A drive maker sells servo motors from a catalogue to builders of machine tools and handling axes. They need a brushless AC servo motor that turns a ball screw, belt pulley or gearbox directly. It starts, stops and reverses all day, holds position at standstill, and must know its position after a power cut without a homing run. It works among coolant mist and swarf, often where nobody can reach it for cleaning. The axis needs no holding brake. The motor hangs from its front flange in any attitude and must be liftable by hoist. Existing machine brackets, couplings, cables and controllers must fit.

| Need | Target or limit |
|---|---|
| Torque | 38 N m at standstill, 110 N m for a fraction of a second |
| Speed | 3000 rpm, both ways |
| Supply | 300 V DC link; 43 A lasting, 130 A short |
| Shaft load | 1500 N sideways at mid shaft end, including a coupling of up to 10 kg |
| Bearing life | 20,000 h at that load and 3000 rpm |
| Running | balance grade G2.5, half key |
| Mounting | Spigot 130 j6, four 14 mm holes on a 215 mm circle, bolts reachable from behind; four M10 on 165 mm for a gearbox |
| Shaft end | 32 k6 × 60 mm, key 10 × 8 × 45, M10 centre thread |
| Cables | M40 power plug, leaving to the rear; 12-pin M23 signal plug; sine/cosine with RS-485 |
| Size, without plugs | 215 mm wide, 600 mm behind the mounting face, 180 mm above the shaft axis |
| Mass | 65 kg |
| Surroundings | IP65, air to 40 °C |
| Volume | 3000 a year |
| Factory cost | €1,100 |

## Design

**1. What the machine asks of the motor**

Three cases govern: 38 N m held at standstill, 3000 rpm with the core losses added, and 110 N m peaks with 1500 N across the shaft. The 215 mm bolt circle limits the diameter, because the bolts are reached from behind.

A motor of one third the torque with a 3:1 reducer would have to run at 9000 rpm and would add backlash. An induction motor would make heat in its rotor, which escapes mainly across the air gap. I choose a permanent-magnet synchronous motor with the shaft as its output.

**2. Long and slim, because of the bolts**

The stator bore is 106 mm and the stack 300 mm. At 38 N m the gap shear is 38 / (2π × 0.053² × 0.3) = 7.2 kPa, modest enough for cooling without a fan. A 225 mm stack at the same shear gives only 28.5 N m.

A 120 mm bore would need only 234 mm of stack. Scaled with it, the stack would be 187 mm across, leaving about 4 mm for the housing wall beside an M12 bolt head. The slim stack, 165 mm outside, leaves room for a channel at each corner.

**3. Winding to suit the 300 V link**

Six poles make 150 Hz at 3000 rpm. Each phase has three parallel paths of two 8-turn coils in 36 slots. At an estimated 9.4 mWb a pole, 4.44 × 150 × 16 × 0.0094 × 0.966 × 0.989, the last two for winding and skew, gives about 96 V. Then 3 × 96 × 43 / 314 = 39 N m, just above the target. Twelve 1.25 mm wires share the current at 2.9 A/mm².

The link can give 300 / √6 = 122 V a phase. The loaded motor takes up to an estimated 117 V, so another turn per coil would cost speed.

The 600 sheets are 0.5 mm electrical steel, M400-50A or better; the coil is ordered as M270-50A with bonding varnish, because core loss heats the motor at speed.

**4. A rotor in four steps**

Each of four equal S355 hubs carries six 50° magnets, 4.5 mm thick. Hubs step by 2.5°, so four steps cover the 10° slot pitch and reduce cogging. One long hub would need skewed magnets or seats cut in steps. The key seats set the steps; the outer two face opposite the inner two, so their imbalance cancels.

A 0.5 mm glass bandage holds the magnets. Six of 108 g at 49 mm radius pull it with about 13 MPa at 3000 rpm. The rotor is then 104 mm across, with a 1 mm gap.

Stainless 303 rings at both ends take the balancing holes. An 8 mm hole at 43 mm radius removes 137 g mm; G2.5 allows about 150 g mm for the 19 kg rotor.

**5. One bearing fixed, one free**

The front bearing is a 6208, held by a retainer and a circlip. The rear is a 6206 that slides against a wave spring. From 20 to 99 °C the aluminium housing outgrows an equally warm steel shaft by 11.5 × 10⁻⁶ × 398 × 79 = 0.36 mm; two fixed bearings would fight that.

The side load acts 52 mm ahead of the front bearing's centre, and the bearings are 398 mm apart. The front one carries 1500 × 450 / 398 plus its share of the rotor, about 1.8 kN. With a rating near 30 kN, (30 / 1.8)³ million turns last 25,700 h with the shaft level. With it pointing down, rotor, coupling and the 200 N wave spring add 485 N of thrust. The equivalent load is then 0.56 × 1.7 + 2.0 × 0.485 = 1.92 kN, which gives about 21,000 h. A 300 N spring would make it 0.56 × 1.7 + 1.9 × 0.585 = 2.06 kN and leave only about 17,000 h.

The C45 shaft is weakest at the inner end of the drive key seat. Taken as a 27 mm round, it sees 28 MPa in torsion and 16 MPa in bending, or 52 MPa combined before notch effects. Tripled for the key seat's notch, that is 156 MPa; machined C45 of this size bears about 200 MPa in endless reversal.

**6. Getting the heat out without a fan**

At speed I estimate 240 W in the core and 130 W in the copper. A fan would clog with swarf, so a finned housing sheds the heat. At an estimated 6.3 W/K it runs 59 K above the air. Four grooves beside the lifting eyes are 4 mm deep where the others have 7.5, which costs about 3% of the surface, or 2 K.

The housing is extruded 6063-T6. Cast in one piece, its 409 mm length would need 7 mm of draft a side at 1°. It weighs about 11 kg; grey iron would bring the motor to about 77 kg.

The stack is 0.28 mm larger than the bore. The fit loses 0.0019 mm/K if both warm together, leaving only 0.02 mm at 155 °C. A 6 mm pin therefore backs it up: 110 N m puts 1.3 kN on the pin, or 47 MPa in shear. Snap rings locate both ends.

**7. Position that survives a power cut**

A resolver knows only one turn, so I buy a multiturn absolute encoder. It seats on a 1:10 taper in the shaft. A 0.4 mm stainless spring stops its case from turning yet gives sideways: at under 500 N/mm, 0.05 mm of run-out loads the encoder with at most 25 N. A small board is to protect its supply; the guard's components aren't in the model yet.

**8. Keeping coolant out and cables low**

An FKM lip seal runs on a hardened 38 mm land at 6 m/s. O-rings seal the flange, rear shield and feedback cover, and sealant the joint under the connector pad. The 2 mm shield cord is squeezed to 1.6 mm. NBR gaskets, 1 mm thick and squeezed to 0.8, seal the connectors.

The power socket faces the rear from a low elbow, whose top is 162 mm above the axis. Its sloping lid opens onto the leads. Three 10 mm² leads and two switch wires pass through a nylon bush; a fourth 10 mm² lead earths the housing. The power leads have 30 mm of slack, so the socket's insert can be drawn out. The signal lead lies in a loop, so the cover can be drawn back to reach its plug.

**Making it at 3000 a year**

The cost aim favours tooling over machining from solid:
- Housing: one extrusion, bored and honed.
- Flange, rear shield, feedback cover, elbow and lid: A380 die castings; bearing seats and registers are turned.
- Sheets: progressive die, bore and outline cut together.
- Shaft: turned, milled, hardened at the seal and ground. Hubs and balance rings: turned; the hubs are then drilled, milled and broached.
- Retainer, connector pad and encoder spring: laser-cut, and the spring then bent. Gaskets: steel-rule die.
- Bought: bearings, encoder, magnets, wire, seals, sockets, hot-surface sign and fasteners.

**Assembly and service**

1. Bond and wind the stack. Fit the front snap ring and pin to the housing, heat it to 170 °C and join them. Fit the rear ring.
2. Lead the wires through the bush; fit earth lug, pad, elbow, socket and lid.
3. Shrink rings and hubs onto the shaft, tighten the nut, glue and bandage the magnets, balance, then magnetise.
4. Add the rear bearing, then the flange with its bearing and retainer, the circlip and the seal.
5. Fit the rear shield with its wave spring. Lower the rotor in from the front, its tail guided by a mandrel through the shield, since the magnets pull sideways.
6. Fit encoder, board and cover. These come off again without disturbing the rotor.
7. Screw in both lifting eyes, shimmed so that their rings line up with the sling. Stick the hot-surface sign beside the rating plate.

**Check against the brief**

- Standstill torque: 39 N m calculated, but 1 N m to spare on an estimated flux proves nothing; a field calculation must confirm the flux. Winding temperature to be tested. Peak torque: to be tested.
- Speed and supply: to be tested; about 5 V a phase is spare if that flux holds.
- Shaft load: met by the shaft, at 156 of about 200 MPa, notch included; the cast flange and its screws are to be tested. Bearing life: not yet shown, with 25,700 h level but about 21,000 h pointing down. That leaves little to spare: 20,000 h needs 29.4 kN, so a front bearing with at least that rating must be named and the spring's force confirmed; the rear bearing's running on this spring is to be tested. Grease life halves with about every 15 K above 70 °C, so at 99 °C a standard fill keeps a quarter; both bearings need a high-temperature grease, its life worked out and tested.
- Balance: G2.5 with a half key, to be tested on each rotor.
- Mounting and shaft end: met in size, with a 130 mm spigot, 14 mm holes on 215 mm, M10 on 165 mm, and a 32 × 60 mm end with 10 × 8 × 45 key and M10 thread; the spigot's j6 must still go on its drawing.
- Cables: M40 to the rear and 12-pin M23, as asked; pin assignments must be checked against the buyer's cables.
- Size: met; 192 of 215 mm wide, 540 of 600 mm behind the face, 162 of 180 mm above the axis.
- Mass: 59 kg estimated, to be weighed.
- IP65: to be tested. At 40 °C the housing reaches about 99 °C, which is hot to touch and at NBR's lasting limit of about 100 °C; the four gaskets must change to FKM. The motor carries a hot-surface sign, and its manual tells machine builders to fit a guard, clear of the fins, where people can reach it; the guard's cost in cooling is to be tested.
- Encoder: its limit is 115 °C and the controller stops at 110 °C. Its spring's axial force as the housing grows is to be tested.
- Lifting: two M8 eyes give a level lift; one alone would let the motor swing askew. The 4 mm grooves beside their threads leave 4.5 mm of wall, where 7.5 mm grooves would leave 1 mm. Both threads need a proof load. The front eye blocks a mounting bolt, so the manual has it taken out once the other three hold the motor. Before the motor is taken down, that bolt comes out first and the eye goes back in.
- Volume: the tooling suits 3000 a year.
- Cost: not costed; the extrusion, castings and stamped sheets serve it, but suppliers' quotes must show whether €1,100 is kept.

design.py (build123d, millimetres) builds the pieces and their assembly, and ends with product, the parts list, where each made piece names the folder of its shop programs. Its other words: bodies: what moves as one, the first standing still; joins: how the copies of a body hold; joints: a tree, each at 0 in the pose drawn; flexible: thin and springy; cables: drawn only; order: each copy with the way it comes from, and how far; show: about six seconds of the product at work; stands: false if it is held, hung or bolted down; mounted: what a wall, door or bench holds; in_place: wound, tied or threaded where it sits; carries: the load of its use; yearly: how many are made in a year; spec: the ratings, loads, sizes and flows of such a product; drives: what moves each axis; tools: tool points with their payload. Part 1 of 2:

FILE: design.py
"""AC servo motor, frame 112 D: six poles, 38 N m, 3000 rpm, absolute encoder, no brake.

Round pieces are built about their own Z, which points to the motor's rear; their Y points up.
A station is a distance behind the mounting face. Contours are (radius, z) or (radius, z, corner radius).
"""
from math import atan2, cos, degrees, dist, radians, sin, sqrt, tan

from build123d import *


# Shop standards
PITCH = {3: 0.5, 4: 0.7, 5: 0.8, 8: 1.25, 10: 1.5}
TAP_DRILL = {3: 2.5, 4: 3.3, 5: 4.2, 8: 6.8, 10: 8.5}
CLEARANCE = {3: 3.4, 4: 4.5, 5: 5.5, 8: 9}
CAP_HEAD = {3: (5.5, 2.5), 5: (8.5, 4), 8: (13, 6)}  # ISO 4762: head, key
PAN_HEAD = {3: (5.6, 2.4), 4: (8, 3.1)}  # ISO 7045: head, height
DRILL_POINT = 118
STOCK = 0.5  # on the machined faces of die castings
DRAFT, CORE_DRAFT, RIB_ROOT = 1, 3, 0.6
GASKET, GASKET_SET = 1, 0.8  # 40 Shore A, free and squeezed
LOCK_WASHER = {3: (3.2, 6, 0.4), 4: (4.3, 8, 0.5)}  # DIN 6798 A, pressed flat

FLANGE, FLANGE_CORNERS, FLANGE_T = 192, 243, 17
AXIS_HEIGHT, FLANGE_REACH = FLANGE / 2, FLANGE_CORNERS / 2 + 1.5
SPIGOT_D, SPIGOT_H = 130, 3.5
MOUNT_PCD, MOUNT_HOLE = 215, 14
GEARBOX_PCD, GEARBOX_THREAD, GEARBOX_DEPTH = 165, 10, 11
TIE_X, TIE_Y, TIE_SEAT, TIE_DEPTH = 57, 78.5, 10, 21
REAR_TIES = [(i * TIE_X, j * TIE_Y) for i in (1, -1) for j in (1, -1)]
FRONT_TIES = REAR_TIES + [(y, x) for x, y in REAR_TIES]
TIE_POCKET = [(34.5, 84, 2), (48.5, 77, 3), (52, 70, 6), (66, 70, 6), (66, 88.5, 3), (34.5, 88.5, 2)]
ARC_POCKET_R, ARC_POCKET_DEPTH = (66.5, 84), 12.5
ARC_POCKET_ENDS = [(3, 50), (41, 47), (54, 75), (3, 110)]
CORE_DEPTH = 13
CORNER_CORES = [(65, 65, 6, CORE_DEPTH), (50.5, 50.5, 7, CORE_DEPTH), (88.5, 72, 6, CORE_DEPTH), (69, 55, 6, 5)]  # x, y, diameter, depth
RECESS, SEAL_FACE = 4, 1
SEAL_BORE, SEAL_D, SEAL_W = 38, 52, 7  # DIN 3760
GARTER_BORE, GARTER, GARTER_AT = 43, 1.5, 1.9
FRONT_BEARING, FRONT_BEARING_AT = (40, 80, 18), 13  # 6208
RETAINER_AT = FRONT_BEARING_AT + FRONT_BEARING[2]
RETAINER_NIP = 0.2  # the outer ring stands proud of its hub, so that the retainer clamps it
HUB_END = RETAINER_AT - RETAINER_NIP
RETAINER_PCD, RETAINER_DEPTH, RETAINER_BOSS = 97, 10, 10.5
SHOULDER_RELIEF = [(32.5, -8, 2), (37.7, -8, 2), (39.2, 0, 20), (37.7, 8, 2), (32.5, 8, 2)]
RETAINER_BORE, RETAINER_D, RETAINER_EAR, RETAINER_T = 72, 96, 14, 4
REGISTER_D, REGISTER_L, REGISTER_PLAY = 168, 8, 0.04  # both shields in the housing
ORING_BORE, ORING_CORD = 164, 2
ORING_AT, ORING_GROOVE_W, ORING_GROOVE_D = 3.8, 2.65, 164.8
FLANGE_CAST = [(23.4, 10), (23.6, 7.5), (25.3, 7.5), (25.7, SEAL_FACE), (30, SEAL_FACE, 0.8), (31, RECESS, 1), (55, RECESS, 2), (61.4, -4), (65.4, -4),
               (65.6, -STOCK), (84.7, -STOCK), (84.7, 17.5), (84.4, 25.5), (79, 25.5), (78.5, 16, 1.5), (63, 16, 1.5), (62.2, 5.5, 1), (59.5, 5.5, 1),
               (56.5, 8.5, 1.5), (45.2, 8.5, 1), (44.3, 31.5), (39.8, 31.5), (39.1, 13.5, 0.8), (36.6, 13.5), (36.3, 8, 1), (32, 8, 1), (30, 10, 1)]
SPIGOT_CONTOUR = [(59, -SPIGOT_H), (SPIGOT_D / 2 - 0.5, -SPIGOT_H), (SPIGOT_D / 2, 0.5 - SPIGOT_H), (SPIGOT_D / 2, 0), (FLANGE_REACH, 0)]
SEAL_CONTOUR = [(SEAL_D / 2 + 0.5, SEAL_FACE), (SEAL_D / 2, SEAL_FACE + 1), (SEAL_D / 2, SEAL_FACE + SEAL_W), (24, SEAL_FACE + SEAL_W), (24, 11)]
FRONT_SEAT_R = (FRONT_BEARING[1] + 0.01) / 2  # H7
FRONT_SEAT_CONTOUR = [(FRONT_SEAT_R + 0.8, HUB_END), (FRONT_SEAT_R, HUB_END - 0.8), (FRONT_SEAT_R, FRONT_BEARING_AT), (34, FRONT_BEARING_AT)]

# Housing
HOUSING, HOUSING_L = 191, 409
HOUSING_END = FLANGE_T + HOUSING_L
CHANNEL, CHANNEL_FLOOR, CHANNEL_R = 63, 70, 8
FIN_GROOVES, FIN_DEPTH, FIN_TIP_R, FIN_ROOT_R = [(35.5, 41), (45.5, 52), (54.5, 60.5)], 7.5, 0.8, 2.5
EYE_FIN_DEPTH = 4  # of the four grooves beside the lifting eyes' threads
EXTRUDED_BORE, ENTRY_BORE, REGISTER_DEPTH = 161, 166, 10
REGISTER_CONTOUR = [(REGISTER_D / 2 + 0.6, 0), (REGISTER_D / 2, 1.2), (REGISTER_D / 2, REGISTER_DEPTH), (EXTRUDED_BORE / 2, REGISTER_DEPTH)]
UNHONED_BORE, ENTRY_END = 164.9, 352
ENTRY_CONTOUR = [*[(r, HOUSING_L - z) for r, z in REGISTER_CONTOUR[:-1]], (ENTRY_BORE / 2, HOUSING_L - REGISTER_DEPTH), (ENTRY_BORE / 2, ENTRY_END),
                 (UNHONED_BORE / 2, ENTRY_END - 3)]
EYE_X, EYE_DEPTH, EYE_SINK, EYE_TURN = 83, 15, 9.5, 126  # DIN 580 M8, both rings in line with the sling
EYE_WASHER = (8.4, 21, 1.6)  # carries the eye's whole collar
EYE_HOLES = [(-EYE_X, 311), (EYE_X, 79)]  # across, station
LEAD_HOLE, LEAD_HOLE_AT = 22.5, 395
BUSH_BORE, BUSH_D, BUSH_L, BUSH_HEAD, BUSH_HEAD_T = 17.5, 22.2, 10, 24.2, 1.5
PLATE_L, PLATE_H, PLATE_T, PLATE_R, PLATE_AT, PLATE_RISE = 74, 40, 0.5, 1.5, 68, 5
SIGN, SIGN_R, SIGN_AT = 50, 3, 140  # hot-surface triangle, beside the rating plate and as thick

# Stator: 36 slots, three parallel paths of two 8-turn coils a phase, four wires in hand, in star
CORE_STEEL = "electrical steel M270-50A to EN 10106, fully annealed, with insulating bonding varnish on both sides"
# Shrink fit: the housing, heated to 170 C, goes on with 0.3 of play. It loses 0.0019 of grip a kelvin, and still holds 1500 N m at 155 C.
STATOR_D, STATOR_BORE, STATOR_SHRINK = 165, 106, 0.28
STACK_AT, STACK_L, SHEET = 58, 300, 0.5
SHEETS = round(STACK_L / SHEET)
PIN_D, PIN_L, PIN_TIP, PIN_AT, PIN_PRESS = 6, 14, 80.5, 340, 0.02  # ISO 2338, in the housing's underside
NOTCH_W, NOTCH_FLOOR, NOTCH_R = PIN_D + 0.05, 80.2, 0.5  # the sheets' notches make a groove along the stack, which the pin clocks
STATOR_GROOVE_D, STATOR_GROOVE_W, STATOR_RING_BORE, STATOR_RING_T, STATOR_RING_GAP = 168.2, 2.65, 160.2, 2.5, 14
STATOR_RINGS_AT = [STACK_AT, STACK_AT + STACK_L + 0.2 + STATOR_GROOVE_W]  # rear faces; the stack stops on the first ring
STATOR_GROOVES_AT = [STATOR_RINGS_AT[0] - STATOR_RING_T + STATOR_GROOVE_W / 2, STATOR_RINGS_AT[1] - STATOR_GROOVE_W / 2]
SLOTS, SLOT_MOUTH, SLOT_LIP = 36, 2.5, 54
FIRST_SLOT = 180 / SLOTS  # the notch lies behind a tooth
SLOT_FLANK = [(55, 2.2), (69, 3.4), (70.5, 2)]  # radius, half width
COIL_PLAY = 0.05
COIL_FLANK = [(57, 2.3), *[(r - COIL_PLAY, w - COIL_PLAY) for r, w in SLOT_FLANK[1:]]]
HEAD_R, HEAD_GAP, HEAD_L = (59, 77), 2, 30
HEAD_END = STACK_AT + STACK_L + HEAD_GAP + HEAD_L
SWITCH, SWITCH_R = (9, 14, 4), 66

# Rotor
POLES, HUBS, SKEW = 6, 4, 2.5
HUB_D, HUB_BORE, HUB_L, HUB_HOLE, HUB_PCD = 94, 45, STACK_L / HUBS, 16, 70
HUB_SHRINK = 0.05  # H7/s6; hubs and rings go on at 250 C
# The shaft's key seats set the skew. The outer two face down and the inner two up, so that the keyways cancel in force and in couple.
HUB_PLACES = [(STACK_AT + k * HUB_L, side + SKEW * (k - (HUBS - 1) / 2)) for k, side in enumerate((0, 180, 180, 0))]  # station, turn
STOP_D, STOP_W, STOP_L, STOP_RAMP = 98, 8, 4, 4  # six stops at each end of a hub hold its magnets to 0.1 a side
STOP_GAP_D, STOP_GAP_L, STOP_RELIEF = HUB_D - 0.2, 8.5, 2.6
STOP_ROOT = sqrt((HUB_D / 2) ** 2 - (STOP_W / 2 + STOP_RELIEF) ** 2)
HUB_WAIST = [(STOP_D / 2, STOP_L), (HUB_D / 2, STOP_L + STOP_RAMP), (HUB_D / 2, HUB_L - STOP_L - STOP_RAMP), (STOP_D / 2, HUB_L - STOP_L)]
MAGNET_T, MAGNET_ARC, MAGNET_GAP, BANDAGE_T = 4.5, 50, 0.5, 0.5
MAGNET_PLACES = [(station, turn + 360 * n / POLES) for station, turn in HUB_PLACES for n in range(POLES)]
# The rotor is balanced with a half key to G2.5, 150 g mm, by drilling both rings: a hole of 8 at radius 43 takes out 137 g mm.
RING_D, RING_T, LEAD_IN = 100, 8, 0.8
ROTOR_KEY, ROTOR_KEY_FLOOR, HUB_KEYWAY = (14, 9, 63), 17, 26.3  # DIN 6885 A
ROTOR_KEY_PLACES = [(station + HUB_L / 2, turn) for station, turn in HUB_PLACES]
NUT_THREAD, NUT_PITCH, NUT_D, NUT_T = 40, 1.5, 58, 9
NUT_AT = STACK_AT + STACK_L + RING_T
REAR_BEARING, REAR_BEARING_AT = (30, 62, 16), 412  # 6206
WAVE_SPRING = (51, 61, 3)

# Shaft: end 32 k6 x 60, threaded centre hole to DIN 332
SHAFT_D, SHAFT_OUT, SHAFT_BLEND, K_FIT = 32, 60, 1, 0.01
TAIL_L = 10  # ground pilot behind the rear bearing, for the mandrel that guides the rotor into the stator
SHAFT_END = REAR_BEARING_AT + REAR_BEARING[2] + TAIL_L
CENTRE_THREAD, CENTRE_DEPTH, CENTRE_SINK = 10, 22, 15
DRIVE_KEY, DRIVE_KEY_FLOOR, DRIVE_KEY_AT = (10, 8, 45), 11, -32  # DIN 6885 C
KEY_SINK_D, KEY_SINK, KEY_THREAD_DEPTH = 6, 2.4, 5.5  # for the drive key's holding screw
KEY_SEATS = [(DRIVE_KEY, DRIVE_KEY_FLOOR, DRIVE_KEY_AT, 0), *[(ROTOR_KEY, ROTOR_KEY_FLOOR, *place) for place in ROTOR_KEY_PLACES]]
SNAP_GROOVE_D, SNAP_GROOVE_W, SNAP_RING_D, SNAP_RING_T, SNAP_RING_GAP = 38.5, 1.6, 43.1, 1.5, 3
COLLAR_AT = STACK_AT - RING_T
SHAFT_STEPS = {  # diameter, from, to
    "end": (SHAFT_D + K_FIT, -SHAFT_OUT, 0),
    "seal land": (SEAL_BORE, 0, 9),
    "front seat": (FRONT_BEARING[0] + K_FIT, 9, RETAINER_AT),
    "front shoulder": (48, RETAINER_AT, 43),
    "collar": (55, 43, COLLAR_AT),
    "hub seat": (HUB_BORE + HUB_SHRINK, COLLAR_AT, NUT_AT - 1),
    "thread": (NUT_THREAD, NUT_AT - 1, 379),
    "rear shoulder": (37, 379, REAR_BEARING_AT),
    "rear seat": (REAR_BEARING[0] + K_FIT, REAR_BEARING_AT, SHAFT_END),
}
SHAFT_CHAMFER, RELIEF_D, RELIEF_W = 0.8, 37.6, 3.15
PILOT_D, PILOT_TAPER, PILOT_DEPTH, PILOT_SINK, PILOT_THREAD_DEPTH = 9.25, 1 / 10, 10, 11.5, 20  # encoder taper 9.25, 1:10
PILOT_CONTOUR = [(PILOT_D / 2, SHAFT_END), ((PILOT_D - PILOT_TAPER * PILOT_DEPTH) / 2, SHAFT_END - PILOT_DEPTH)]

# Rear shield; its z counts from the housing's end
SHIELD, SHIELD_D, SHIELD_RIM, SHIELD_T, LUG_D, SHIELD_REACH = 188, 198, 5.5, 12, 18, 108
DECK_D, DECK, DECK_T, DECK_PCD, HUB_FACE = 100, 24, 6, 82, -15
GUIDE_BORE = 42  # H8, turned with the bearing seat; the rotor's guide mandrel slides in it
SHIELD_CAST = [(20.2, 4.5), (30.1, 4.5), (30.8, -15.5), (36.5, -15.5), (38.1, DECK - DECK_T, 1), (45.6, DECK - DECK_T, 1), (46.3, 7, 1.5), (78.2, 7, 1.5), (79, -8.5),
               (84.4, -8.5), (84.7, -STOCK), (83.6, 12.5), (50.7, 12.5), (50.4, DECK + STOCK), (35.7, DECK + STOCK), (34.9, 10, 1.5), (20.6, 10)]
SHIELD_MIDWALL = [(36.2, 7), (36.8, DECK - DECK_T + 1), (48, DECK - DECK_T + 1), (48, 10), (82, 10)]  # the ribs start here
REAR_SEAT_R = (REAR_BEARING[1] + 0.02) / 2  # H7, the ring floats
SPRING_SEAT = REAR_BEARING_AT + REAR_BEARING[2] + WAVE_SPRING[2] - HOUSING_END
REAR_SEAT_CONTOUR = [(REAR_SEAT_R + 0.8, HUB_FACE), (REAR_SEAT_R, HUB_FACE + 0.8), (REAR_SEAT_R, SPRING_SEAT), (GUIDE_BORE / 2 + 0.5, SPRING_SEAT),
                     (GUIDE_BORE / 2, SPRING_SEAT + 0.5), (GUIDE_BORE / 2, 11)]
DECK_CONTOUR = [(33, DECK), (DECK_D / 2 - 0.8, DECK), (DECK_D / 2, DECK - 2), (DECK_D / 2, SHIELD_T), (SHIELD_REACH, SHIELD_T)]

# Feedback: encoder, board and cover
DECK_AT = HOUSING_END + DECK
# Stator coupling: one pair of legs gives along X and the other along Y, under 500 N/mm each, so 0.05 of run-out puts 25 N on the encoder.
SPRING_T, SPRING_BEND, SPRING_H, SPRING_W, SPRING_BORE, SPRING_HOLE, SPRING_PITCH, SPRING_TOE, SPRING_R = 0.4, 1.6, 6, 22, 19, 3.6, 14, 4.5, 2
DECK_LEG, DECK_SCREW, ENCODER_LEG, ENCODER_SCREW = 32, 40.5, 17.5, 22.5
SPRING_ON_DECK = [(i * DECK_SCREW, j * SPRING_PITCH / 2) for i in (1, -1) for j in (1, -1)]
SPRING_ON_ENCODER = [(i * SPRING_PITCH / 2, j * ENCODER_SCREW) for i in (1, -1) for j in (1, -1)]
ENCODER_D, ENCODER_L, ENCODER_FOOT, ENCODER_SHAFT_D, ENCODER_SHAFT_L = 58, 28, 1, 16, 34
SPACER_L, SPACER_STUD, M3_DEPTH = 35, 6, 7
BOARD_AT = DECK_AT + SPACER_L
BOARD, BOARD_T, BOARD_R, BOARD_HOLE, BOARD_WINDOW = 70, 1.6, 6, 3.2, 12
HEADER, HEADER_PITCH, HEADER_DRILL, HEADER_TAIL = (12.1, 6, 5.6), 2, 0.8, (0.5, 3)  # Harwin Datamate L-Tek, 2 x 4
HEADER_PINS = [(HEADER_PITCH * (column - 1.5), HEADER_PITCH * (row - 0.5)) for column in range(4) for row in range(2)]
HEADER_R, PLUG, PLUG_KEY, PLUG_FLOOR, PLUG_TOP = 22, (9.5, 5), 0.75, 1.5, 8
HEADERS = [(0, HEADER_R), (0, -HEADER_R)]
COVER_AT = HOUSING_END + SHIELD_T
COVER_D, COVER_RIM, COVER_PCD, COVER_DEPTH, COVER_L, COVER_BORE = 138, 4, 122, 12.5, 79, DECK_D + 0.1
COVER_TOP, COVER_ROOM, COVER_PILOT = COVER_L - 5, COVER_L - 8, DECK - SHIELD_T
COVER_CORD, COVER_GLAND_D, COVER_GLAND, COVER_SEAT = 1.5, 104.2, 1.2, 6
COVER_CAST = [(49.6, -STOCK), (COVER_D / 2, -STOCK), (68.8, COVER_RIM, 1), (53, COVER_RIM, 1.5), (51.3, COVER_TOP, 6), (0, COVER_TOP),
              (0, COVER_ROOM), (48.1, COVER_ROOM, 3)]
COVER_CONTOUR = [(COVER_GLAND_D / 2, 0), (COVER_GLAND_D / 2, COVER_GLAND), (COVER_BORE / 2 + 0.3, COVER_GLAND), (COVER_BORE / 2, COVER_GLAND + 0.7),
                 (COVER_BORE / 2, COVER_PILOT), (48.5, COVER_PILOT)]
SIGNAL_AT = COVER_AT + COVER_L + GASKET_SET
SIGNAL_SOCKET = dict(flange=28, screws=22.6, body=19, depth=6, barrel=23, length=22)  # M23 x 1
SIGNAL_PIN, SIGNAL_PINS = 1, [(6, 9), (2, 3)]  # radius, count

# Power connector; the elbow's Z is up, and its Y points to the rear
PAD, PAD_T, PAD_R, PAD_AT, PAD_SCREWS = 70, 10, 3, 387, 61
PAD_WINDOW, PAD_WINDOW_R, PAD_DEPTH = 44, 5, 10
EARTH, LUG_T, LUG_REACH, LUG_H = (13, -16), 1, 8.5, 9
LUG_W, LUG_BARREL = 10, 7
HOUSING_TOP = AXIS_HEIGHT + HOUSING / 2
ELBOW_AT = HOUSING_TOP + PAD_T + GASKET_SET
ELBOW_FOOT, ELBOW_W, ELBOW_FRONT, ELBOW_H, FOOT_EDGE = 6, 49, -23, 54, 0.5
MOUTH_W, MOUTH_T, MOUTH_H, MOUTH_AXIS = 52.5, 9, 55.5, 28.5
MOUTH_WALL = 7.3
SEAM_FOOT, SEAM_ANGLE = 19, 41
DIP_TOP, DIP_BOTTOM, DIP_H, DIP_DEPTH = 24, 10, 10, 0.5  # the recess in the front, under the seam
NUB_D = 4
SEAM_L = (ELBOW_H - SEAM_FOOT) / sin(radians(SEAM_ANGLE))
SEAM = Plane((0, ELBOW_FRONT, SEAM_FOOT)).rotated((SEAM_ANGLE, 0, 0)).location * Pos(0, SEAM_L / 2)
MOUTH = Plane((0, PAD / 2, MOUTH_AXIS), x_dir=(-1, 0, 0), z_dir=(0, 1, 0)).location
LID_W, LID_L, LID_T, LID_R, HOOD_W = 47, 50, 3, 3, 33
LID_HOLES, LID_DEPTH, LID_WINDOW = [(20, 0), (-20, 0)], 6.5, (26, 38)
HOOD_FOOT, HOOD_FRONT, HOOD_TOP = 25.9, 28.5, 27.5  # the hood's faces carry on the elbow's front and top
HOOD = [(-HOOD_FOOT, 0), (HOOD_FOOT, 0), (HOOD_FOOT - HOOD_TOP * cos(radians(SEAM_ANGLE)), HOOD_TOP * sin(radians(SEAM_ANGLE)), 3),
        (HOOD_FRONT * sin(radians(SEAM_ANGLE + DRAFT)) - HOOD_FOOT, HOOD_FRONT * cos(radians(SEAM_ANGLE + DRAFT)), 2.5)]
HOOD_RIB, HOOD_RIB_H, HOOD_RIB_PITCH = (27, 1.6), 0.5, 3
HOOD_INSIDE = [(-20, 0), (20, 0), (3.3, 14.6, 5), (-5.4, 16.4, 3)]
SOCKET_FLANGE, SOCKET_R, SOCKET_HOLE, SOCKET_WELL, SOCKET_DEPTH = 3.2, 3, 3.2, 16, 4.8
POWER_SOCKET = dict(flange=45, screws=35, body=35, depth=8, barrel=40, length=23)  # servo power connector size 1.5, M40 x 1.5
INSERT_D, INSERT_PLAY, INSERT_STOP, INSERT_KEY = 30, 0.1, 1.5, (3, 1.2)
INSERT_FACE = POWER_SOCKET["length"] - SOCKET_WELL - INSERT_STOP
LATCH_W, LATCH_T, LATCH_L, LATCH_GAP, BARB, BARB_L, BARB_AT = 6, 1.2, 11, 0.8, 0.5, 2.5, -6.5
CONTACT_R, CONTACT_L, SENSE_PIN = 8.5, 12, 7
CONTACTS = {3.6: [(CONTACT_R, 0), (0, CONTACT_R), (-CONTACT_R, 0), (0, -CONTACT_R)], 2: [(SENSE_PIN, -SENSE_PIN), (-SENSE_PIN, -SENSE_PIN)]}

ON_BASE = (Align.CENTER, Align.CENTER, Align.MIN)
HANGING = (Align.CENTER, Align.CENTER, Align.MAX)


def outline(points, plane=Plane.XY):
    """A closed sketch through (u, v) or (u, v, corner radius)."""
    with BuildSketch() as sketch:
        with BuildLine():
            Polyline([p[:2] for p in points], close=True)
        make_face()
        for radius in sorted({p[2] for p in points if len(p) == 3}):
            corners = [p[:2] for p in points if p[2:] == (radius,)]
            fillet([v for v in sketch.vertices() if any(dist(c, (v.X, v.Y)) < 0.001 for c in corners)], radius)
    return plane * sketch.sketch


def section(points):
    """Half of a round piece's section, to revolve about Z."""
    return outline(points, Plane.XZ)


def faced(contour, z):
    """The section between a turned face and the plane z beyond it."""
    return section([*contour, (contour[-1][0], z), (contour[0][0], z)])


def bored(contour):
    """The section between a bore's contour and the axis."""
    return section([*contour, (0, contour[-1][1]), (0, contour[0][1])])


def register_contour(face, way, reach):
    """A shield's spigot for the housing, and the face round it."""
    r, tip = (REGISTER_D - REGISTER_PLAY) / 2, face + way * REGISTER_L
    return [(r - 7, tip), (r - 0.8, tip), (r, tip - way * 0.8), (r, face), (reach, face)]


def groove(d, z, width, depth=3):
    """The section of a groove with root diameter d, centred on z."""
    return section([(d / 2, z - width / 2), (d / 2 + depth, z - width / 2), (d / 2 + depth, z + width / 2), (d / 2, z + width / 2)])


def drilled_depth(d, depth):
    """How deep the tap drill goes for a thread of that depth."""
    return depth + 2 * PITCH[d]


def tapped(d, depth):
    """A blind tapped hole down from z = 0."""
    r, floor = TAP_DRILL[d] / 2, drilled_depth(d, depth)
    with BuildPart() as hole:
        revolve(section([(0, 0), (d / 2, 0), (d / 2, -depth), (r, -depth), (r, -floor), (0, -floor - r / tan(radians(DRILL_POINT / 2)))]), Axis.Z)
    return hole.part


def bolt_circle(pcd, count=4, start=45):
    """Points on a pitch circle."""
    angles = [radians(start + 360 * k / count) for k in range(count)]
    return [(pcd / 2 * cos(a), pcd / 2 * sin(a)) for a in angles]


def square(pitch):
    """The corners of a square hole pattern."""
    return [(i * pitch / 2, j * pitch / 2) for i, j in ((1, 1), (-1, 1), (-1, -1), (1, -1))]


DECK_HOLES = bolt_circle(DECK_PCD) + SPRING_ON_DECK  # for the spacers and the encoder spring


def flange_pockets():
    """The screw pocket and the arc pocket of one eighth of the flange's face."""
    with BuildPart() as pockets:
        with BuildSketch(Plane.XY.offset(-STOCK)) as arc:
            Circle(ARC_POCKET_R[1])
            Circle(ARC_POCKET_R[0], mode=Mode.SUBTRACT)
            Polygon(*ARC_POCKET_ENDS, align=None, mode=Mode.INTERSECT)
            fillet(arc.vertices(), 2.5)
        extrude(amount=ARC_POCKET_DEPTH + STOCK, taper=CORE_DRAFT)
        fillet(pockets.edges().group_by(Axis.Z)[-1], 1.2)
        with BuildSketch(Plane.XY.offset(-STOCK)):
            add(outline(TIE_POCKET))
        extrude(amount=TIE_SEAT + STOCK, taper=CORE_DRAFT)
        fillet(pockets.edges(Select.LAST).group_by(Axis.Z)[-1], 0.8)
    return pockets.part


def flange_cores():
    """The hollows that thin the flange's rim and corners from behind"""
    with BuildPart() as cores:
        with BuildSketch(Plane.XY.offset(FLANGE_T + STOCK).reverse()) as mouths:
            Rectangle(FLANGE - 7, 62)
            Rectangle(62, FLANGE - 7)
            Circle(ARC_POCKET_R[1] + 2.5, mode=Mode.SUBTRACT)
            fillet(mouths.vertices(), 2.5)
        extrude(amount=CORE_DEPTH, taper=CORE_DRAFT)
        for x, y, d, depth in CORNER_CORES:
            with BuildSketch(Plane.XY.offset(FLANGE_T + STOCK).reverse()):
                with PolarLocations(0, 4), Locations(sorted({(x, y), (y, x)})):
                    Circle(d / 2)
            extrude(amount=depth, taper=CORE_DRAFT)
    return cores.part


def flange_casting():
    """The front flange as it leaves the die."""
    pockets = flange_pockets()
    back = FLANGE_T + STOCK
    with BuildPart() as casting:
        with BuildSketch(Plane.XY.offset(back).reverse()):
            Rectangle(FLANGE, FLANGE)
            Circle(FLANGE_CORNERS / 2, mode=Mode.INTERSECT)
        extrude(amount=back + STOCK, taper=DRAFT)
        chamfer(casting.edges().group_by(Axis.Z)[0], 1.3)
        Hole(75)
        revolve(section(FLANGE_CAST), Axis.Z)
        # Bosses for the retainer's screws, and ribs round the bearing hub
        with BuildSketch(Plane.XY.offset(8)):
            with PolarLocations(RETAINER_PCD / 2, 4):
                Circle(RETAINER_BOSS / 2)
                Rectangle(7.5, RETAINER_BOSS, align=(Align.MAX, Align.CENTER))
        extrude(amount=RETAINER_AT + STOCK - 8, taper=2)
        with BuildSketch(Plane.XY.offset(5)):
            with PolarLocations(62, 8, 22.5):
                Rectangle(38, 4.4)
        extrude(amount=17, taper=CORE_DRAFT)
        fillet(casting.edges(Select.NEW), RIB_ROOT)
        add(flange_cores(), mode=Mode.SUBTRACT)
        # The bearing's shoulder is relieved beside each boss
        with BuildSketch(Plane.XY.offset(FRONT_BEARING_AT + 2).reverse()), PolarLocations(0, 4):
            add(outline(SHOULDER_RELIEF))
        extrude(amount=8, taper=CORE_DRAFT, mode=Mode.SUBTRACT)
        with PolarLocations(0, 4):
            add(pockets, mode=Mode.SUBTRACT)
            add(pockets.mirror(Plane.YZ), mode=Mode.SUBTRACT)
        # Cored holes
        with BuildSketch(Plane.XY.offset(RECESS)):
            with PolarLocations(RETAINER_PCD / 2, 4):
                Circle(TAP_DRILL[5] / 2 - 0.1)
        extrude(amount=12, taper=CORE_DRAFT, mode=Mode.SUBTRACT)
        with BuildSketch(Plane.XY.offset(-STOCK)):
            with Locations(bolt_circle(MOUNT_PCD)):
                Circle(MOUNT_HOLE / 2 - 0.2)
        extrude(amount=back + STOCK, taper=2, mode=Mode.SUBTRACT)
        with BuildSketch(Plane.XY.offset(TIE_SEAT)):
            with Locations(FRONT_TIES):
                Circle(CLEARANCE[8] / 2 - 0.2)
        extrude(amount=back - TIE_SEAT, taper=CORE_DRAFT, mode=Mode.SUBTRACT)
        with BuildSketch(Plane.XY.offset(-STOCK)):
            with Locations(bolt_circle(GEARBOX_PCD)):
                Circle(TAP_DRILL[GEARBOX_THREAD] / 2 - 0.2)
        extrude(amount=drilled_depth(GEARBOX_THREAD, GEARBOX_DEPTH), taper=2, mode=Mode.SUBTRACT)
    return casting.part


def make_front_flange():
    with BuildPart() as flange:
        add(flange_casting())
        revolve(faced(SPIGOT_CONTOUR, -10), Axis.Z, mode=Mode.SUBTRACT)
        revolve(bored(SEAL_CONTOUR), Axis.Z, mode=Mode.SUBTRACT)
        revolve(faced(register_contour(FLANGE_T, 1, FLANGE_REACH), 40), Axis.Z, mode=Mode.SUBTRACT)
        revolve(groove(ORING_GROOVE_D, FLANGE_T + ORING_AT, ORING_GROOVE_W), Axis.Z, mode=Mode.SUBTRACT)
        split(bisect_by=Plane.XY.offset(HUB_END), keep=Keep.BOTTOM)
        revolve(bored(FRONT_SEAT_CONTOUR), Axis.Z, mode=Mode.SUBTRACT)
        with Locations(bolt_circle(MOUNT_PCD)):
            Hole(MOUNT_HOLE / 2)
        with Locations(FRONT_TIES):
            Hole(CLEARANCE[8] / 2)
        with Locations(Plane.XY.reverse()), Locations(bolt_circle(GEARBOX_PCD)):
            add(tapped(GEARBOX_THREAD, GEARBOX_DEPTH), mode=Mode.SUBTRACT)
        # The retainer's threads stop short of the cored holes in front, so that the flange stays tight
        with Locations((0, 0, HUB_END)), PolarLocations(RETAINER_PCD / 2, 4):
            add(tapped(5, RETAINER_DEPTH), mode=Mode.SUBTRACT)
    return flange.part


def housing_section():
    """The extruded profile: four flats with fins, and a channel behind each mounting bolt."""
    top = HOUSING / 2
    half = []
    for near, far in FIN_GROOVES:
        half += [(near, top, FIN_TIP_R), (near, top - FIN_DEPTH, FIN_ROOT_R), (far, top - FIN_DEPTH, FIN_ROOT_R), (far, top, FIN_TIP_R)]
    half += [(CHANNEL, top, FIN_TIP_R), (CHANNEL, CHANNEL_FLOOR, CHANNEL_R)]
    side = [(-x, y, r) for x, y, r in reversed(half)] + half
    side += [(y, -x, r) for x, y, r in side]
    rim = side + [(-x, -y, r) for x, y, r in side]
    # The grooves beside the lifting eyes' threads are shallower
    root = top - FIN_DEPTH
    rim = [(x / root * (top - EYE_FIN_DEPTH) if abs(x) == root and y > FIN_GROOVES[0][1] else x, y, r) for x, y, r in rim]
    with BuildSketch() as profile:
        add(outline(rim[::-1]))
        Circle(EXTRUDED_BORE / 2, mode=Mode.SUBTRACT)
    return profile.sketch


def on_housing(across, station, height=HOUSING / 2):
    """A point of the housing's upper side, in the housing's own frame."""
    return (-across, height, station - FLANGE_T)


PAD_HOLES = [on_housing(x, PAD_AT + y) for x, y in [*square(PAD_SCREWS), EARTH]]


def make_housing():
    with BuildPart() as housing:
        extrude(housing_section(), HOUSING_L, dir=(0, 0, 1))
        # The stator seat is bored and honed right through, with a snap ring's groove at each end of the stack
        Hole(STATOR_D / 2)
        with Locations([(0, 0, station - FLANGE_T) for station in STATOR_GROOVES_AT]):
            Cylinder(STATOR_GROOVE_D / 2, STATOR_GROOVE_W, mode=Mode.SUBTRACT)
        with Locations(on_housing(0, PIN_AT, -HOUSING / 2)), Locations(Plane.XZ):
            Hole((PIN_D - PIN_PRESS) / 2, HOUSING / 4)
        revolve(bored(REGISTER_CONTOUR), Axis.Z, mode=Mode.SUBTRACT)
        revolve(bored(ENTRY_CONTOUR), Axis.Z, mode=Mode.SUBTRACT)
        with Locations(Plane.XY.reverse()), Locations(FRONT_TIES):
            add(tapped(8, TIE_DEPTH), mode=Mode.SUBTRACT)
        with Locations((0, 0, HOUSING_L)), Locations(REAR_TIES):
            add(tapped(8, TIE_DEPTH), mode=Mode.SUBTRACT)
        with Locations([on_housing(x, y, CHANNEL) for x, y in EYE_HOLES]), Locations(Plane.ZX):
            add(tapped(8, EYE_DEPTH), mode=Mode.SUBTRACT)
            Cone(0, EYE_SINK / 2, EYE_SINK / 2, align=HANGING, mode=Mode.SUBTRACT)
        with Locations(PAD_HOLES), Locations(Plane.ZX):
            add(tapped(4, PAD_DEPTH), mode=Mode.SUBTRACT)
        with Locations(on_housing(0, LEAD_HOLE_AT)), Locations(Plane.ZX):
            Hole(LEAD_HOLE / 2, HOUSING / 4)
    return housing.part


def shield_ribs():
    """The ribs from the hub to the rim, which reach up under the deck, and the bosses for the cover's screws"""
    with BuildPart() as ribs:
        with BuildSketch(Plane.XY.offset(DECK).reverse()):
            with PolarLocations(57.5, 8, 22.5):
                Rectangle(48, 5.6)
        extrude(amount=DECK + 5, taper=CORE_DRAFT)
        revolve(faced([(32, 7), *SHIELD_MIDWALL], DECK + 1), Axis.Z, mode=Mode.SUBTRACT)
        with BuildSketch(Plane.XY.offset(10).reverse()):
            with Locations(bolt_circle(COVER_PCD)):
                Circle(5.8)
        extrude(amount=15, taper=CORE_DRAFT)
    return ribs.part


def shield_casting():
    """The rear shield as it leaves the die."""
    with BuildPart() as casting:
        with BuildSketch(Plane.XY.offset(-STOCK)) as rim:
            Circle(SHIELD_D / 2)
            with Locations(REAR_TIES):
                Circle(LUG_D / 2)
            fillet(rim.vertices().filter_by(lambda v: abs(Vector(v).length - SHIELD_D / 2) < 0.01 and abs(v.Y) > 1), 3)
            Rectangle(SHIELD, SHIELD, mode=Mode.INTERSECT)
        extrude(amount=SHIELD_RIM + STOCK, taper=2)
        with BuildSketch(), Locations(REAR_TIES):
            Circle(LUG_D / 2 - 0.5)
        extrude(amount=SHIELD_T + STOCK, taper=2)
        Hole(82)
        revolve(section(SHIELD_CAST), Axis.Z)
        add(shield_ribs())
        fillet(casting.edges(Select.NEW), RIB_ROOT)
        # Cored holes
        with BuildSketch(Plane.XY.offset(SHIELD_T + STOCK).reverse()):
            with Locations(bolt_circle(COVER_PCD)):
                Circle(TAP_DRILL[5] / 2 - 0.1)
        extrude(amount=COVER_DEPTH, taper=CORE_DRAFT, mode=Mode.SUBTRACT)
        with BuildSketch(Plane.XY.offset(SHIELD_T + STOCK).reverse()):
            with Locations(REAR_TIES):
                Circle(CLEARANCE[8] / 2 - 0.2)
        extrude(amount=SHIELD_T + 2 * STOCK, taper=2.5, mode=Mode.SUBTRACT)
    return casting.part


def make_rear_shield():
    with BuildPart() as shield:
        add(shield_casting())
        revolve(faced(DECK_CONTOUR, DECK + 5), Axis.Z, mode=Mode.SUBTRACT)
        revolve(faced(register_contour(0, -1, SHIELD_REACH), -20), Axis.Z, mode=Mode.SUBTRACT)
        revolve(groove(ORING_GROOVE_D, -ORING_AT, ORING_GROOVE_W), Axis.Z, mode=Mode.SUBTRACT)
        split(bisect_by=Plane.XY.offset(HUB_FACE), keep=Keep.TOP)
        revolve(bored(REAR_SEAT_CONTOUR), Axis.Z, mode=Mode.SUBTRACT)
        with Locations(REAR_TIES):
            Hole(CLEARANCE[8] / 2)
        with Locations((0, 0, SHIELD_T)), Locations(bolt_circle(COVER_PCD)):
            add(tapped(5, COVER_DEPTH), mode=Mode.SUBTRACT)
        with Locations(DECK_HOLES):
            Hole(3 / 2)
    return shield.part


def cover_casting():
    """The feedback cover as it leaves the die"""
    seat = SIGNAL_SOCKET["flange"] + 4
    with BuildPart() as casting:
        revolve(section(COVER_CAST), Axis.Z)
        with BuildSketch(Plane.XY.offset(COVER_L - COVER_SEAT)):
            RectangleRounded(seat, seat, 4)
        extrude(amount=COVER_SEAT, taper=5)
        fillet(casting.edges(Select.LAST).group_by(Axis.Z)[0], 1)
        with BuildSketch(Plane.XY.offset(COVER_L).reverse()):
            Circle(SIGNAL_SOCKET["body"] / 2 + 0.6)
        extrude(amount=10, taper=CORE_DRAFT, mode=Mode.SUBTRACT)
        with BuildSketch(Plane.XY.offset(COVER_RIM).reverse()):
            with Locations(bolt_circle(COVER_PCD)):
                Circle(CLEARANCE[5] / 2 + 0.2)
        extrude(amount=COVER_RIM + STOCK, taper=CORE_DRAFT, mode=Mode.SUBTRACT)
    return casting.part


def make_feedback_cover():
    with BuildPart() as cover:
        add(cover_casting())
        split(bisect_by=Plane.XY, keep=Keep.TOP)
        revolve(bored(COVER_CONTOUR), Axis.Z, mode=Mode.SUBTRACT)
        with Locations((0, 0, COVER_L)), Locations(square(SIGNAL_SOCKET["screws"])):
            add(tapped(3, SOCKET_DEPTH), mode=Mode.SUBTRACT)
    return cover.part


def make_bearing_retainer():
    with BuildPart() as retainer:
        with BuildSketch() as plate:
            Circle(RETAINER_D / 2)
            with PolarLocations(RETAINER_PCD / 2, 4):
                Circle(RETAINER_EAR / 2)
            fillet(plate.vertices().filter_by(lambda v: Vector(v).length < RETAINER_PCD / 2), 4)
        extrude(amount=RETAINER_T)
        Hole(RETAINER_BORE / 2)
        with PolarLocations(RETAINER_PCD / 2, 4):
            Hole(CLEARANCE[5] / 2)
    return retainer.part


def slot_points():
    """One half-closed stator slot, along +X."""
    half = [(STATOR_BORE / 2 - 1, SLOT_MOUTH / 2), (SLOT_LIP, SLOT_MOUTH / 2), *SLOT_FLANK]
    return [(r, -w) for r, w in half] + half[::-1]


def make_stator_lamination():
    with BuildPart() as lamination:
        with BuildSketch():
            Circle((STATOR_D + STATOR_SHRINK) / 2)
            with Locations((0, -NOTCH_FLOOR)):
                RectangleRounded(NOTCH_W, NOTCH_W, NOTCH_R, align=(Align.CENTER, Align.MAX), mode=Mode.SUBTRACT)
            Circle(STATOR_BORE / 2, mode=Mode.SUBTRACT)
            with PolarLocations(0, SLOTS, FIRST_SLOT):
                Polygon(*slot_points(), align=None, mode=Mode.SUBTRACT)
        extrude(amount=SHEET)
    return lamination.part


def make_stator_winding():
    inner, outer = HEAD_R
    with BuildPart() as winding:
        # Coil sides in their slot paper
        with BuildSketch(Plane.XY.offset(-HEAD_L / 2)):
            with PolarLocations(0, SLOTS, FIRST_SLOT):
                Polygon(*[(r, -w) for r, w in COIL_FLANK], *COIL_FLANK[::-1], align=None)
        extrude(amount=STACK_L + HEAD_L)
        for z in (-HEAD_GAP - HEAD_L, STACK_L + HEAD_GAP):
            revolve(section([(inner, z), (outer, z, 5), (outer, z + HEAD_L, 6), (inner, z + HEAD_L, 5)]), Axis.Z)
    return winding.part


def shaft_contour(stock):
    """The shaft's steps from front to rear, each with a lead-in at its free edge, and with stock on those named."""
    points = []
    for name, (d, start, end) in SHAFT_STEPS.items():
        r, c = d / 2 + stock.get(name, 0), SHAFT_CHAMFER + stock.get(name, 0)
        points += [(r - c, start), (r, start + c)] if start < COLLAR_AT else [(r, start)]
        points += [(r, end - c), (r - c, end)] if end >= COLLAR_AT else [(r, end)]
    return points[:1] + [q for p, q in zip(points, points[1:]) if dist(p, q) > SHAFT_CHAMFER / 2]


def make_shaft():
    with BuildPart() as shaft:
        revolve(bored([(r, z, SHAFT_BLEND) if z == 0 and r < SHAFT_D / 2 + SHAFT_BLEND else (r, z) for r, z in shaft_contour({})]), Axis.Z)
        revolve(groove(SNAP_GROOVE_D, FRONT_BEARING_AT - SNAP_GROOVE_W / 2, SNAP_GROOVE_W), Axis.Z, mode=Mode.SUBTRACT)
        revolve(groove(RELIEF_D, SHAFT_STEPS["thread"][1] + RELIEF_W / 2, RELIEF_W), Axis.Z, mode=Mode.SUBTRACT)
        # Key seats, turned from the underside
        for (width, height, length), floor, station, turn in KEY_SEATS:
            with BuildSketch(Plane.XZ.rotated((0, 0, turn)).offset(floor)), Locations((0, station)):
                SlotOverall(length, width, rotation=90)
            extrude(amount=height, mode=Mode.SUBTRACT)
        with Locations(Plane.XZ.offset(DRIVE_KEY_FLOOR)), Locations((0, DRIVE_KEY_AT)):
            add(tapped(3, KEY_THREAD_DEPTH), mode=Mode.SUBTRACT)
        with Locations(Plane.XY.offset(-SHAFT_OUT).reverse()):
            add(tapped(CENTRE_THREAD, CENTRE_DEPTH), mode=Mode.SUBTRACT)
            CounterSinkHole(CENTRE_THREAD / 2, CENTRE_SINK / 2, CENTRE_DEPTH, 60)
        # Taper, thread and centre cone for the encoder
        revolve(bored(PILOT_CONTOUR), Axis.Z, mode=Mode.SUBTRACT)
        with Locations((0, 0, SHAFT_END)):
            add(tapped(5, PILOT_THREAD_DEPTH), mode=Mode.SUBTRACT)
            CounterSinkHole(5 / 2, PILOT_SINK / 2, PILOT_DEPTH, 60)
    return shaft.part


def ring_section(bore, d, length, edge):
    """The section of a ring on z = 0 with all four edges chamfered."""
    i, o = bore / 2, d / 2
    return section([(i, edge), (i + edge, 0), (o - edge, 0), (o, edge), (o, length - edge), (o - edge, length), (i + edge, length), (i, length - edge)])


def make_rotor_hub():
    with BuildPart() as hub:
        revolve(ring_section(HUB_BORE, STOP_D, HUB_L, LEAD_IN), Axis.Z)
        revolve(section(HUB_WAIST), Axis.Z, mode=Mode.SUBTRACT)
        # Both collars are cut away under the magnets, and leave a stop between each two poles
        with BuildSketch(Plane.XY, Plane.XY.offset(HUB_L - STOP_GAP_L)):
            Circle(STOP_D / 2 + 1)
            Circle(STOP_GAP_D / 2, mode=Mode.SUBTRACT)
            with PolarLocations(STOP_ROOT, POLES):
                Rectangle(STOP_W, STOP_W, mode=Mode.SUBTRACT)
                with GridLocations(0, STOP_W + 2 * STOP_RELIEF, 1, 2), Locations((STOP_RELIEF, 0)):
                    SlotCenterToCenter(2 * STOP_RELIEF, 2 * STOP_RELIEF)
        extrude(amount=STOP_GAP_L, mode=Mode.SUBTRACT)
        # A hole under the middle of each pole takes out inertia
        with Locations(bolt_circle(HUB_PCD, POLES, 180 / POLES)):
            Hole(HUB_HOLE / 2)
        Box(HUB_KEYWAY, ROTOR_KEY[0], HUB_L, align=(Align.MIN, Align.CENTER, Align.MIN), mode=Mode.SUBTRACT)
    return hub.part


def ring(bore, d, length, edge):
    """A plain chamfered ring."""
    with BuildPart() as piece:
        revolve(ring_section(bore, d, length, edge), Axis.Z)
    return piece.part


def make_balance_ring():
    return ring(HUB_BORE, RING_D, RING_T, LEAD_IN)


def make_magnet():
    with BuildPart() as magnet:
        with BuildSketch(Plane.XZ.rotated((0, 0, -MAGNET_ARC / 2))), Locations((HUB_D / 2, MAGNET_GAP / 2)):
            Rectangle(MAGNET_T, HUB_L - MAGNET_GAP, align=Align.MIN)
        revolve(axis=Axis.Z, revolution_arc=MAGNET_ARC)
    return magnet.part


def make_bandage():
    with BuildPart() as bandage:
        Cylinder(HUB_D / 2 + MAGNET_T + BANDAGE_T, STACK_L, align=ON_BASE)
        Hole(HUB_D / 2 + MAGNET_T)
    return bandage.part


def make_key(width, height, length):
    with BuildPart() as key:
        with BuildSketch(Plane.XZ):
            SlotOverall(length, width, rotation=90)
        extrude(amount=height)
        chamfer(key.edges().filter_by(Plane.XZ), 0.4)
    return key.part


def make_drive_key():
    with BuildPart() as key:
        add(make_key(*DRIVE_KEY))
        with Locations(Plane.XZ.offset(DRIVE_KEY[1])):
            CounterBoreHole(CLEARANCE[3] / 2, KEY_SINK_D / 2, KEY_SINK)
    return key.part


def make_lock_nut():
    with BuildPart() as nut:
        revolve(ring_section(NUT_THREAD, NUT_D, NUT_T, 0.5), Axis.Z)
        with PolarLocations(NUT_D / 2, 4):
            Box(5, 6, NUT_T, align=ON_BASE, mode=Mode.SUBTRACT)
    return nut.part


def open_ring(bore, d, thickness, gap):
    """A snap ring without lugs, below z = 0."""
    with BuildPart() as snap_ring:
        Cylinder(d / 2, thickness, align=HANGING)
        Hole(bore / 2)
        Box(gap, d, thickness, align=(Align.CENTER, Align.MIN, Align.MAX), mode=Mode.SUBTRACT)
    return snap_ring.part


def make_snap_ring():
    return open_ring(SNAP_GROOVE_D, SNAP_RING_D, SNAP_RING_T, SNAP_RING_GAP)


def make_stator_snap_ring():
    return open_ring(STATOR_RING_BORE, STATOR_GROOVE_D, STATOR_RING_T, STATOR_RING_GAP)


def make_inner_ring(bore, d, width):
    with BuildPart() as inner:
        revolve(ring_section(bore, bore + 0.3 * (d - bore), width, 1), Axis.Z)
        with Locations((0, 0, width / 2)):
            Torus((bore + d) / 4, 0.15 * (d - bore) + 0.03, mode=Mode.SUBTRACT)
    return inner.part


def make_outer_ring(bore, d, width):
    """The outer ring with both shields, and the row of balls as one ring"""
    with BuildPart() as outer:
        revolve(ring_section(bore + 0.7 * (d - bore), d, width, 1), Axis.Z)
        with Locations((0, 0, width / 2)):
            Cylinder(d / 2 - 2, width - 2)
            Hole((bore + 0.3 * (d - bore)) / 2 + 0.2)
            Torus((bore + d) / 4, 0.15 * (d - bore))
    return outer.part


def make_wave_spring():
    return ring(*WAVE_SPRING, 0.3)


def make_shaft_seal():
    r, o, w = SEAL_BORE / 2, SEAL_D / 2, SEAL_W
    with BuildPart() as seal:
        revolve(section([(o + 0.1, 0.6), (o + 0.1, w - 0.6), (o - 0.5, w), (r + 0.6, w), (r + 0.9, 4), (r - 0.2, 1.8), (r + 0.8, 0.6), (r + 2.6, 0.6, 0.6),
                         (r + 2.6, w - 2, 0.8), (o - 1.6, w - 2, 0.8), (o - 1.6, 0), (o - 0.4, 0)]), Axis.Z)
    return seal.part


def make_seal_garter():
    with BuildPart() as spring:
        with Locations((0, 0, GARTER_AT)):
            Torus((GARTER_BORE + GARTER) / 2, GARTER / 2)
    return spring.part


def make_o_ring(bore, cord):
    with BuildPart() as o_ring:
        Torus((bore + cord) / 2, cord / 2)
    return o_ring.part


def make_encoder_case():
    with BuildPart() as case:
        with Locations((0, 0, ENCODER_FOOT)):
            Cylinder(ENCODER_D / 2, ENCODER_L - ENCODER_FOOT, align=ON_BASE)
        chamfer(case.edges().filter_by(GeomType.CIRCLE), 1)
        Hole(ENCODER_SHAFT_D / 2 + 0.05)
        with Locations(SPRING_ON_ENCODER):
            Cylinder(3, ENCODER_FOOT, align=ON_BASE)
            Cylinder(3 / 2, M3_DEPTH, align=ON_BASE, mode=Mode.SUBTRACT)
    return case.part


def make_encoder_shaft():
    """The taper seats; its tip and its shoulder stay 1 clear."""
    r, tip = ENCODER_SHAFT_D / 2, PILOT_DEPTH - 1
    with BuildPart() as shaft:
        revolve(bored([((PILOT_D - PILOT_TAPER * tip) / 2, -tip), ((PILOT_D + PILOT_TAPER) / 2, 1), (r, 1), (r, ENCODER_SHAFT_L)]), Axis.Z)
        chamfer(shaft.edges().sort_by(Axis.Z)[0], 0.3)
        Hole(CLEARANCE[5] / 2)
    return shaft.part


def spring_section(leg, screw, plane):
    """A strip with two legs bent up, and their feet bent outward to lie on z = 0."""
    t, inner, outer, toe = SPRING_T, SPRING_BEND, SPRING_BEND + SPRING_T, screw + SPRING_TOE
    half = [(leg, -SPRING_H, outer), (leg, 0, inner), (toe, 0), (toe, t), (leg - t, t, outer), (leg - t, t - SPRING_H, inner)]
    return outline(half + [(-u, *rest) for u, *rest in reversed(half)], plane)


def make_encoder_spring():
    with BuildPart() as spring:
        extrude(spring_section(DECK_LEG, DECK_SCREW, Plane.XZ), SPRING_W / 2, both=True)
        extrude(spring_section(ENCODER_LEG, ENCODER_SCREW, Plane.YZ), SPRING_W / 2, both=True)
        fillet(spring.edges().filter_by(Axis.Z).filter_by(lambda e: e.length < 2 * SPRING_T), SPRING_R)
        Hole(SPRING_BORE / 2)
        with Locations(SPRING_ON_DECK + SPRING_ON_ENCODER):
            Hole(SPRING_HOLE / 2)
    return spring.part


def make_spacer():
    with BuildPart() as spacer:
        with BuildSketch():
            RegularPolygon(5.5 / 2, 6, major_radius=False)
        extrude(amount=SPACER_L)
        Cylinder(3 / 2, SPACER_STUD, align=HANGING)
        with Locations((0, 0, SPACER_L)):
            Hole(3 / 2, M3_DEPTH)
    return spacer.part


def make_feedback_board():
    with BuildPart() as board:
        with BuildSketch():
            RectangleRounded(BOARD, BOARD, BOARD_R)
        extrude(amount=BOARD_T)
        Hole(BOARD_WINDOW / 2)
        with Locations(bolt_circle(DECK_PCD)):
            Hole(BOARD_HOLE / 2)
        with Locations(HEADERS), Locations(HEADER_PINS):
            Hole(HEADER_DRILL / 2)
    return board.part


def make_board_plug():
    with BuildPart() as plug:
        with BuildSketch(Plane.XY.offset(PLUG_FLOOR)) as body:
            Rectangle(*PLUG)
            # Two cut corners key it
            chamfer(body.vertices().group_by(Axis.Y)[0], PLUG_KEY)
        extrude(amount=PLUG_TOP - PLUG_FLOOR)
    return plug.part


def make_board_header():
    with BuildPart() as header:
        Box(*HEADER, align=ON_BASE)
        add(make_board_plug(), mode=Mode.SUBTRACT)
        with Locations(HEADER_PINS):
            Cylinder(HEADER_TAIL[0] / 2, HEADER_TAIL[1], align=HANGING)
    return header.part


def make_thermal_switch():
    with BuildPart() as switch:
        Box(*SWITCH, align=ON_BASE)
        fillet(switch.edges().filter_by(Axis.Z), 3)
    return switch.part


def pad_plate(thickness):
    """The connector's square footprint with its window and screw holes."""
    with BuildPart() as plate:
        with BuildSketch():
            RectangleRounded(PAD, PAD, PAD_R)
            RectangleRounded(PAD_WINDOW, PAD_WINDOW, PAD_WINDOW_R, mode=Mode.SUBTRACT)
        extrude(amount=thickness)
        with Locations(square(PAD_SCREWS)):
            Hole(CLEARANCE[4] / 2)
    return plate.part


def make_connector_pad():
    return pad_plate(PAD_T)


def make_pad_gasket():
    return pad_plate(GASKET)


def elbow_room():
    """The wiring room in the elbow, open below and through the window under the lid"""
    front, back, side = ELBOW_FRONT + 3.5, PAD / 2 - MOUTH_WALL, ELBOW_W / 2 - 3
    with BuildPart() as room:
        with BuildSketch() as floor:
            with Locations((0, (front + back) / 2)):
                Rectangle(2 * side, back - front)
            # Ribs for the lid's screws
            with Locations((side, 0), (-side, 0)):
                Rectangle(8, 14, mode=Mode.SUBTRACT)
            fillet(floor.vertices(), 1.9)
        extrude(amount=ELBOW_H - 3.5, taper=1.4)
        split(bisect_by=Plane(SEAM).offset(-3.5), keep=Keep.BOTTOM)
        with BuildSketch(), Locations((0, -2)):
            RectangleRounded(LID_WINDOW[0] + 1, 31, 4)
        extrude(amount=ELBOW_H, taper=1.4)
        split(bisect_by=Plane(SEAM), keep=Keep.BOTTOM)
    return room.part


def elbow_mouth():
    """The cored opening for the power receptacle"""
    with BuildPart() as mouth:
        with BuildSketch(Plane.XZ.offset(-PAD / 2)), Locations((0, MOUTH_AXIS)):
            Circle(POWER_SOCKET["body"] / 2 + 0.7)
        extrude(amount=MOUTH_T, taper=CORE_DRAFT)
    return mouth.part

def elbow_form():
    """The connector elbow's outside."""
    back, lean = PAD / 2 - 2, (MOUTH_H - ELBOW_FOOT) * tan(radians(DRAFT))
    with BuildPart() as face:
        top, foot = MOUTH_W / 2 - lean, MOUTH_W / 2
        extrude(outline([(-foot, ELBOW_FOOT), (foot, ELBOW_FOOT), (top, MOUTH_H, 6), (-top, MOUTH_H, 6)], Plane.XZ.offset(-PAD / 2)), MOUTH_T, dir=(0, -1, 0))
        split(bisect_by=Plane((0, PAD / 2 - MOUTH_T, 0), z_dir=(0, 1, -tan(radians(DRAFT)))))
    with BuildPart() as casting:
        with BuildSketch(Plane.XY.offset(ELBOW_FOOT)), Locations((0, (ELBOW_FRONT + back) / 2)):
            RectangleRounded(ELBOW_W, back - ELBOW_FRONT, 3.5)
        extrude(amount=ELBOW_H - ELBOW_FOOT, taper=DRAFT)
        fillet(casting.edges().group_by(Axis.Z)[-1], 2.5)
        split(bisect_by=Plane(SEAM), keep=Keep.BOTTOM)
        with BuildSketch():
            RectangleRounded(PAD, PAD, PAD_R)
        extrude(amount=ELBOW_FOOT, taper=2)
        fillet(casting.faces().filter_by(Plane.XY).sort_by(Axis.Z)[1].inner_wires()[0].edges(), 1.5)
        fillet(casting.faces().filter_by(Plane.XY).sort_by(Axis.Z)[1].outer_wire().edges(), FOOT_EDGE)
        with Locations((0, PAD / 2)):
            Box(MOUTH_W, 2, ELBOW_FOOT, align=(Align.CENTER, Align.MAX, Align.MIN))
        add(face.part)
        # The round mark on top
        with Locations((0, 20, ELBOW_H)):
            Cone(2, 2.6, 0.6, align=HANGING, mode=Mode.SUBTRACT)
        # The nub before the receptacle's seat
        with BuildSketch(Plane.XY.offset(ELBOW_H)), Locations((0, PAD / 2 - MOUTH_T + 1)):
            Circle(NUB_D / 2)
        extrude(amount=MOUTH_H - ELBOW_H, taper=10)
        # The recess under the seam
        with BuildSketch(Plane((0, ELBOW_FRONT + DIP_DEPTH, ELBOW_FOOT)).rotated((90 - DRAFT, 0, 0))), Locations((0, SEAM_FOOT - ELBOW_FOOT + 1)):
            Polygon((-DIP_TOP / 2, 0), (-DIP_BOTTOM / 2, -DIP_H), (DIP_BOTTOM / 2, -DIP_H), (DIP_TOP / 2, 0), align=None)
        extrude(amount=2 * DIP_DEPTH, mode=Mode.SUBTRACT)
    return casting.part


def make_connector_elbow():
    with BuildPart() as elbow:
        add(elbow_form())
        add(elbow_room(), mode=Mode.SUBTRACT)
        add(elbow_mouth(), mode=Mode.SUBTRACT)
        with Locations(square(PAD_SCREWS)):
            Hole(CLEARANCE[4] / 2)
        with Locations(SEAM), Locations(LID_HOLES):
            add(tapped(3, LID_DEPTH), mode=Mode.SUBTRACT)
        with Locations(MOUTH), Locations(square(POWER_SOCKET["screws"])):
            add(tapped(3, SOCKET_DEPTH), mode=Mode.SUBTRACT)
    return elbow.part


def lid_room():
    """The hollow under the lid's hood"""
    with BuildPart() as room:
        extrude(outline(HOOD_INSIDE, Plane.YZ), HOOD_W, both=True)
        with BuildSketch():
            Rectangle(LID_WINDOW[0], LID_L)
        extrude(amount=LID_L / 2, taper=CORE_DRAFT, mode=Mode.INTERSECT)
        fillet(room.edges().filter_by(Axis.X, reverse=True).filter_by(lambda e: e.center().Z > 1), 1.5)
    return room.part


def lid_form():
    """The lid's outside: a hood with two ribs across its bevel, on a plate with two cored holes."""
    (y0, z0, _), (y1, z1, _) = HOOD[2:]
    bevel = Plane((0, (y0 + y1) / 2, (z0 + z1) / 2)).rotated((degrees(atan2(z0 - z1, y0 - y1)), 0, 0))
    with BuildPart() as lid:
        extrude(outline(HOOD, Plane.YZ), HOOD_W, both=True)
        with BuildSketch():
            Rectangle(HOOD_W, 2 * LID_L)
        extrude(amount=LID_L, taper=1.5, mode=Mode.INTERSECT)
        fillet(lid.edges().filter_by(Axis.X, reverse=True).filter_by(lambda e: e.center().Z > 1), 2)
        with BuildSketch():
            RectangleRounded(LID_W, LID_L, LID_R)
        extrude(amount=LID_L / 2, taper=CORE_DRAFT, mode=Mode.INTERSECT)
        with BuildSketch():
            RectangleRounded(LID_W, LID_L, LID_R)
        extrude(amount=LID_T, taper=CORE_DRAFT)
        extrude(outline(HOOD, Plane.YZ), LID_W, both=True, mode=Mode.INTERSECT)
        with BuildSketch(bevel), GridLocations(0, HOOD_RIB_PITCH, 1, 2):
            Rectangle(*HOOD_RIB)
        extrude(amount=HOOD_RIB_H, taper=30)
        with Locations(LID_HOLES):
            Cone(CLEARANCE[3] / 2 - 0.05, CLEARANCE[3] / 2 + 0.1, LID_T, align=ON_BASE, mode=Mode.SUBTRACT)
    return lid.part


def make_connector_lid():
    with BuildPart() as lid:
        add(lid_form())
        add(lid_room(), mode=Mode.SUBTRACT)
    return lid.part


def make_lid_gasket():
    with BuildPart() as gasket:
        with BuildSketch():
            RectangleRounded(LID_W, LID_L, LID_R)
            RectangleRounded(*LID_WINDOW, LID_R, mode=Mode.SUBTRACT)
        extrude(amount=GASKET)
        with Locations(LID_HOLES):
            Hole(CLEARANCE[3] / 2)
    return gasket.part


def socket_gasket(socket):
    """The flat seal under a receptacle's flange"""
    with BuildPart() as gasket:
        with BuildSketch():
            RectangleRounded(socket["flange"] + 1, socket["flange"] + 1, SOCKET_R)
        extrude(amount=GASKET)
        Hole(socket["body"] / 2 + 0.5)
        with Locations(square(socket["screws"])):
            Hole(SOCKET_HOLE / 2)
    return gasket.part


def make_power_gasket():
    return socket_gasket(POWER_SOCKET)


def make_signal_gasket():
    return socket_gasket(SIGNAL_SOCKET)
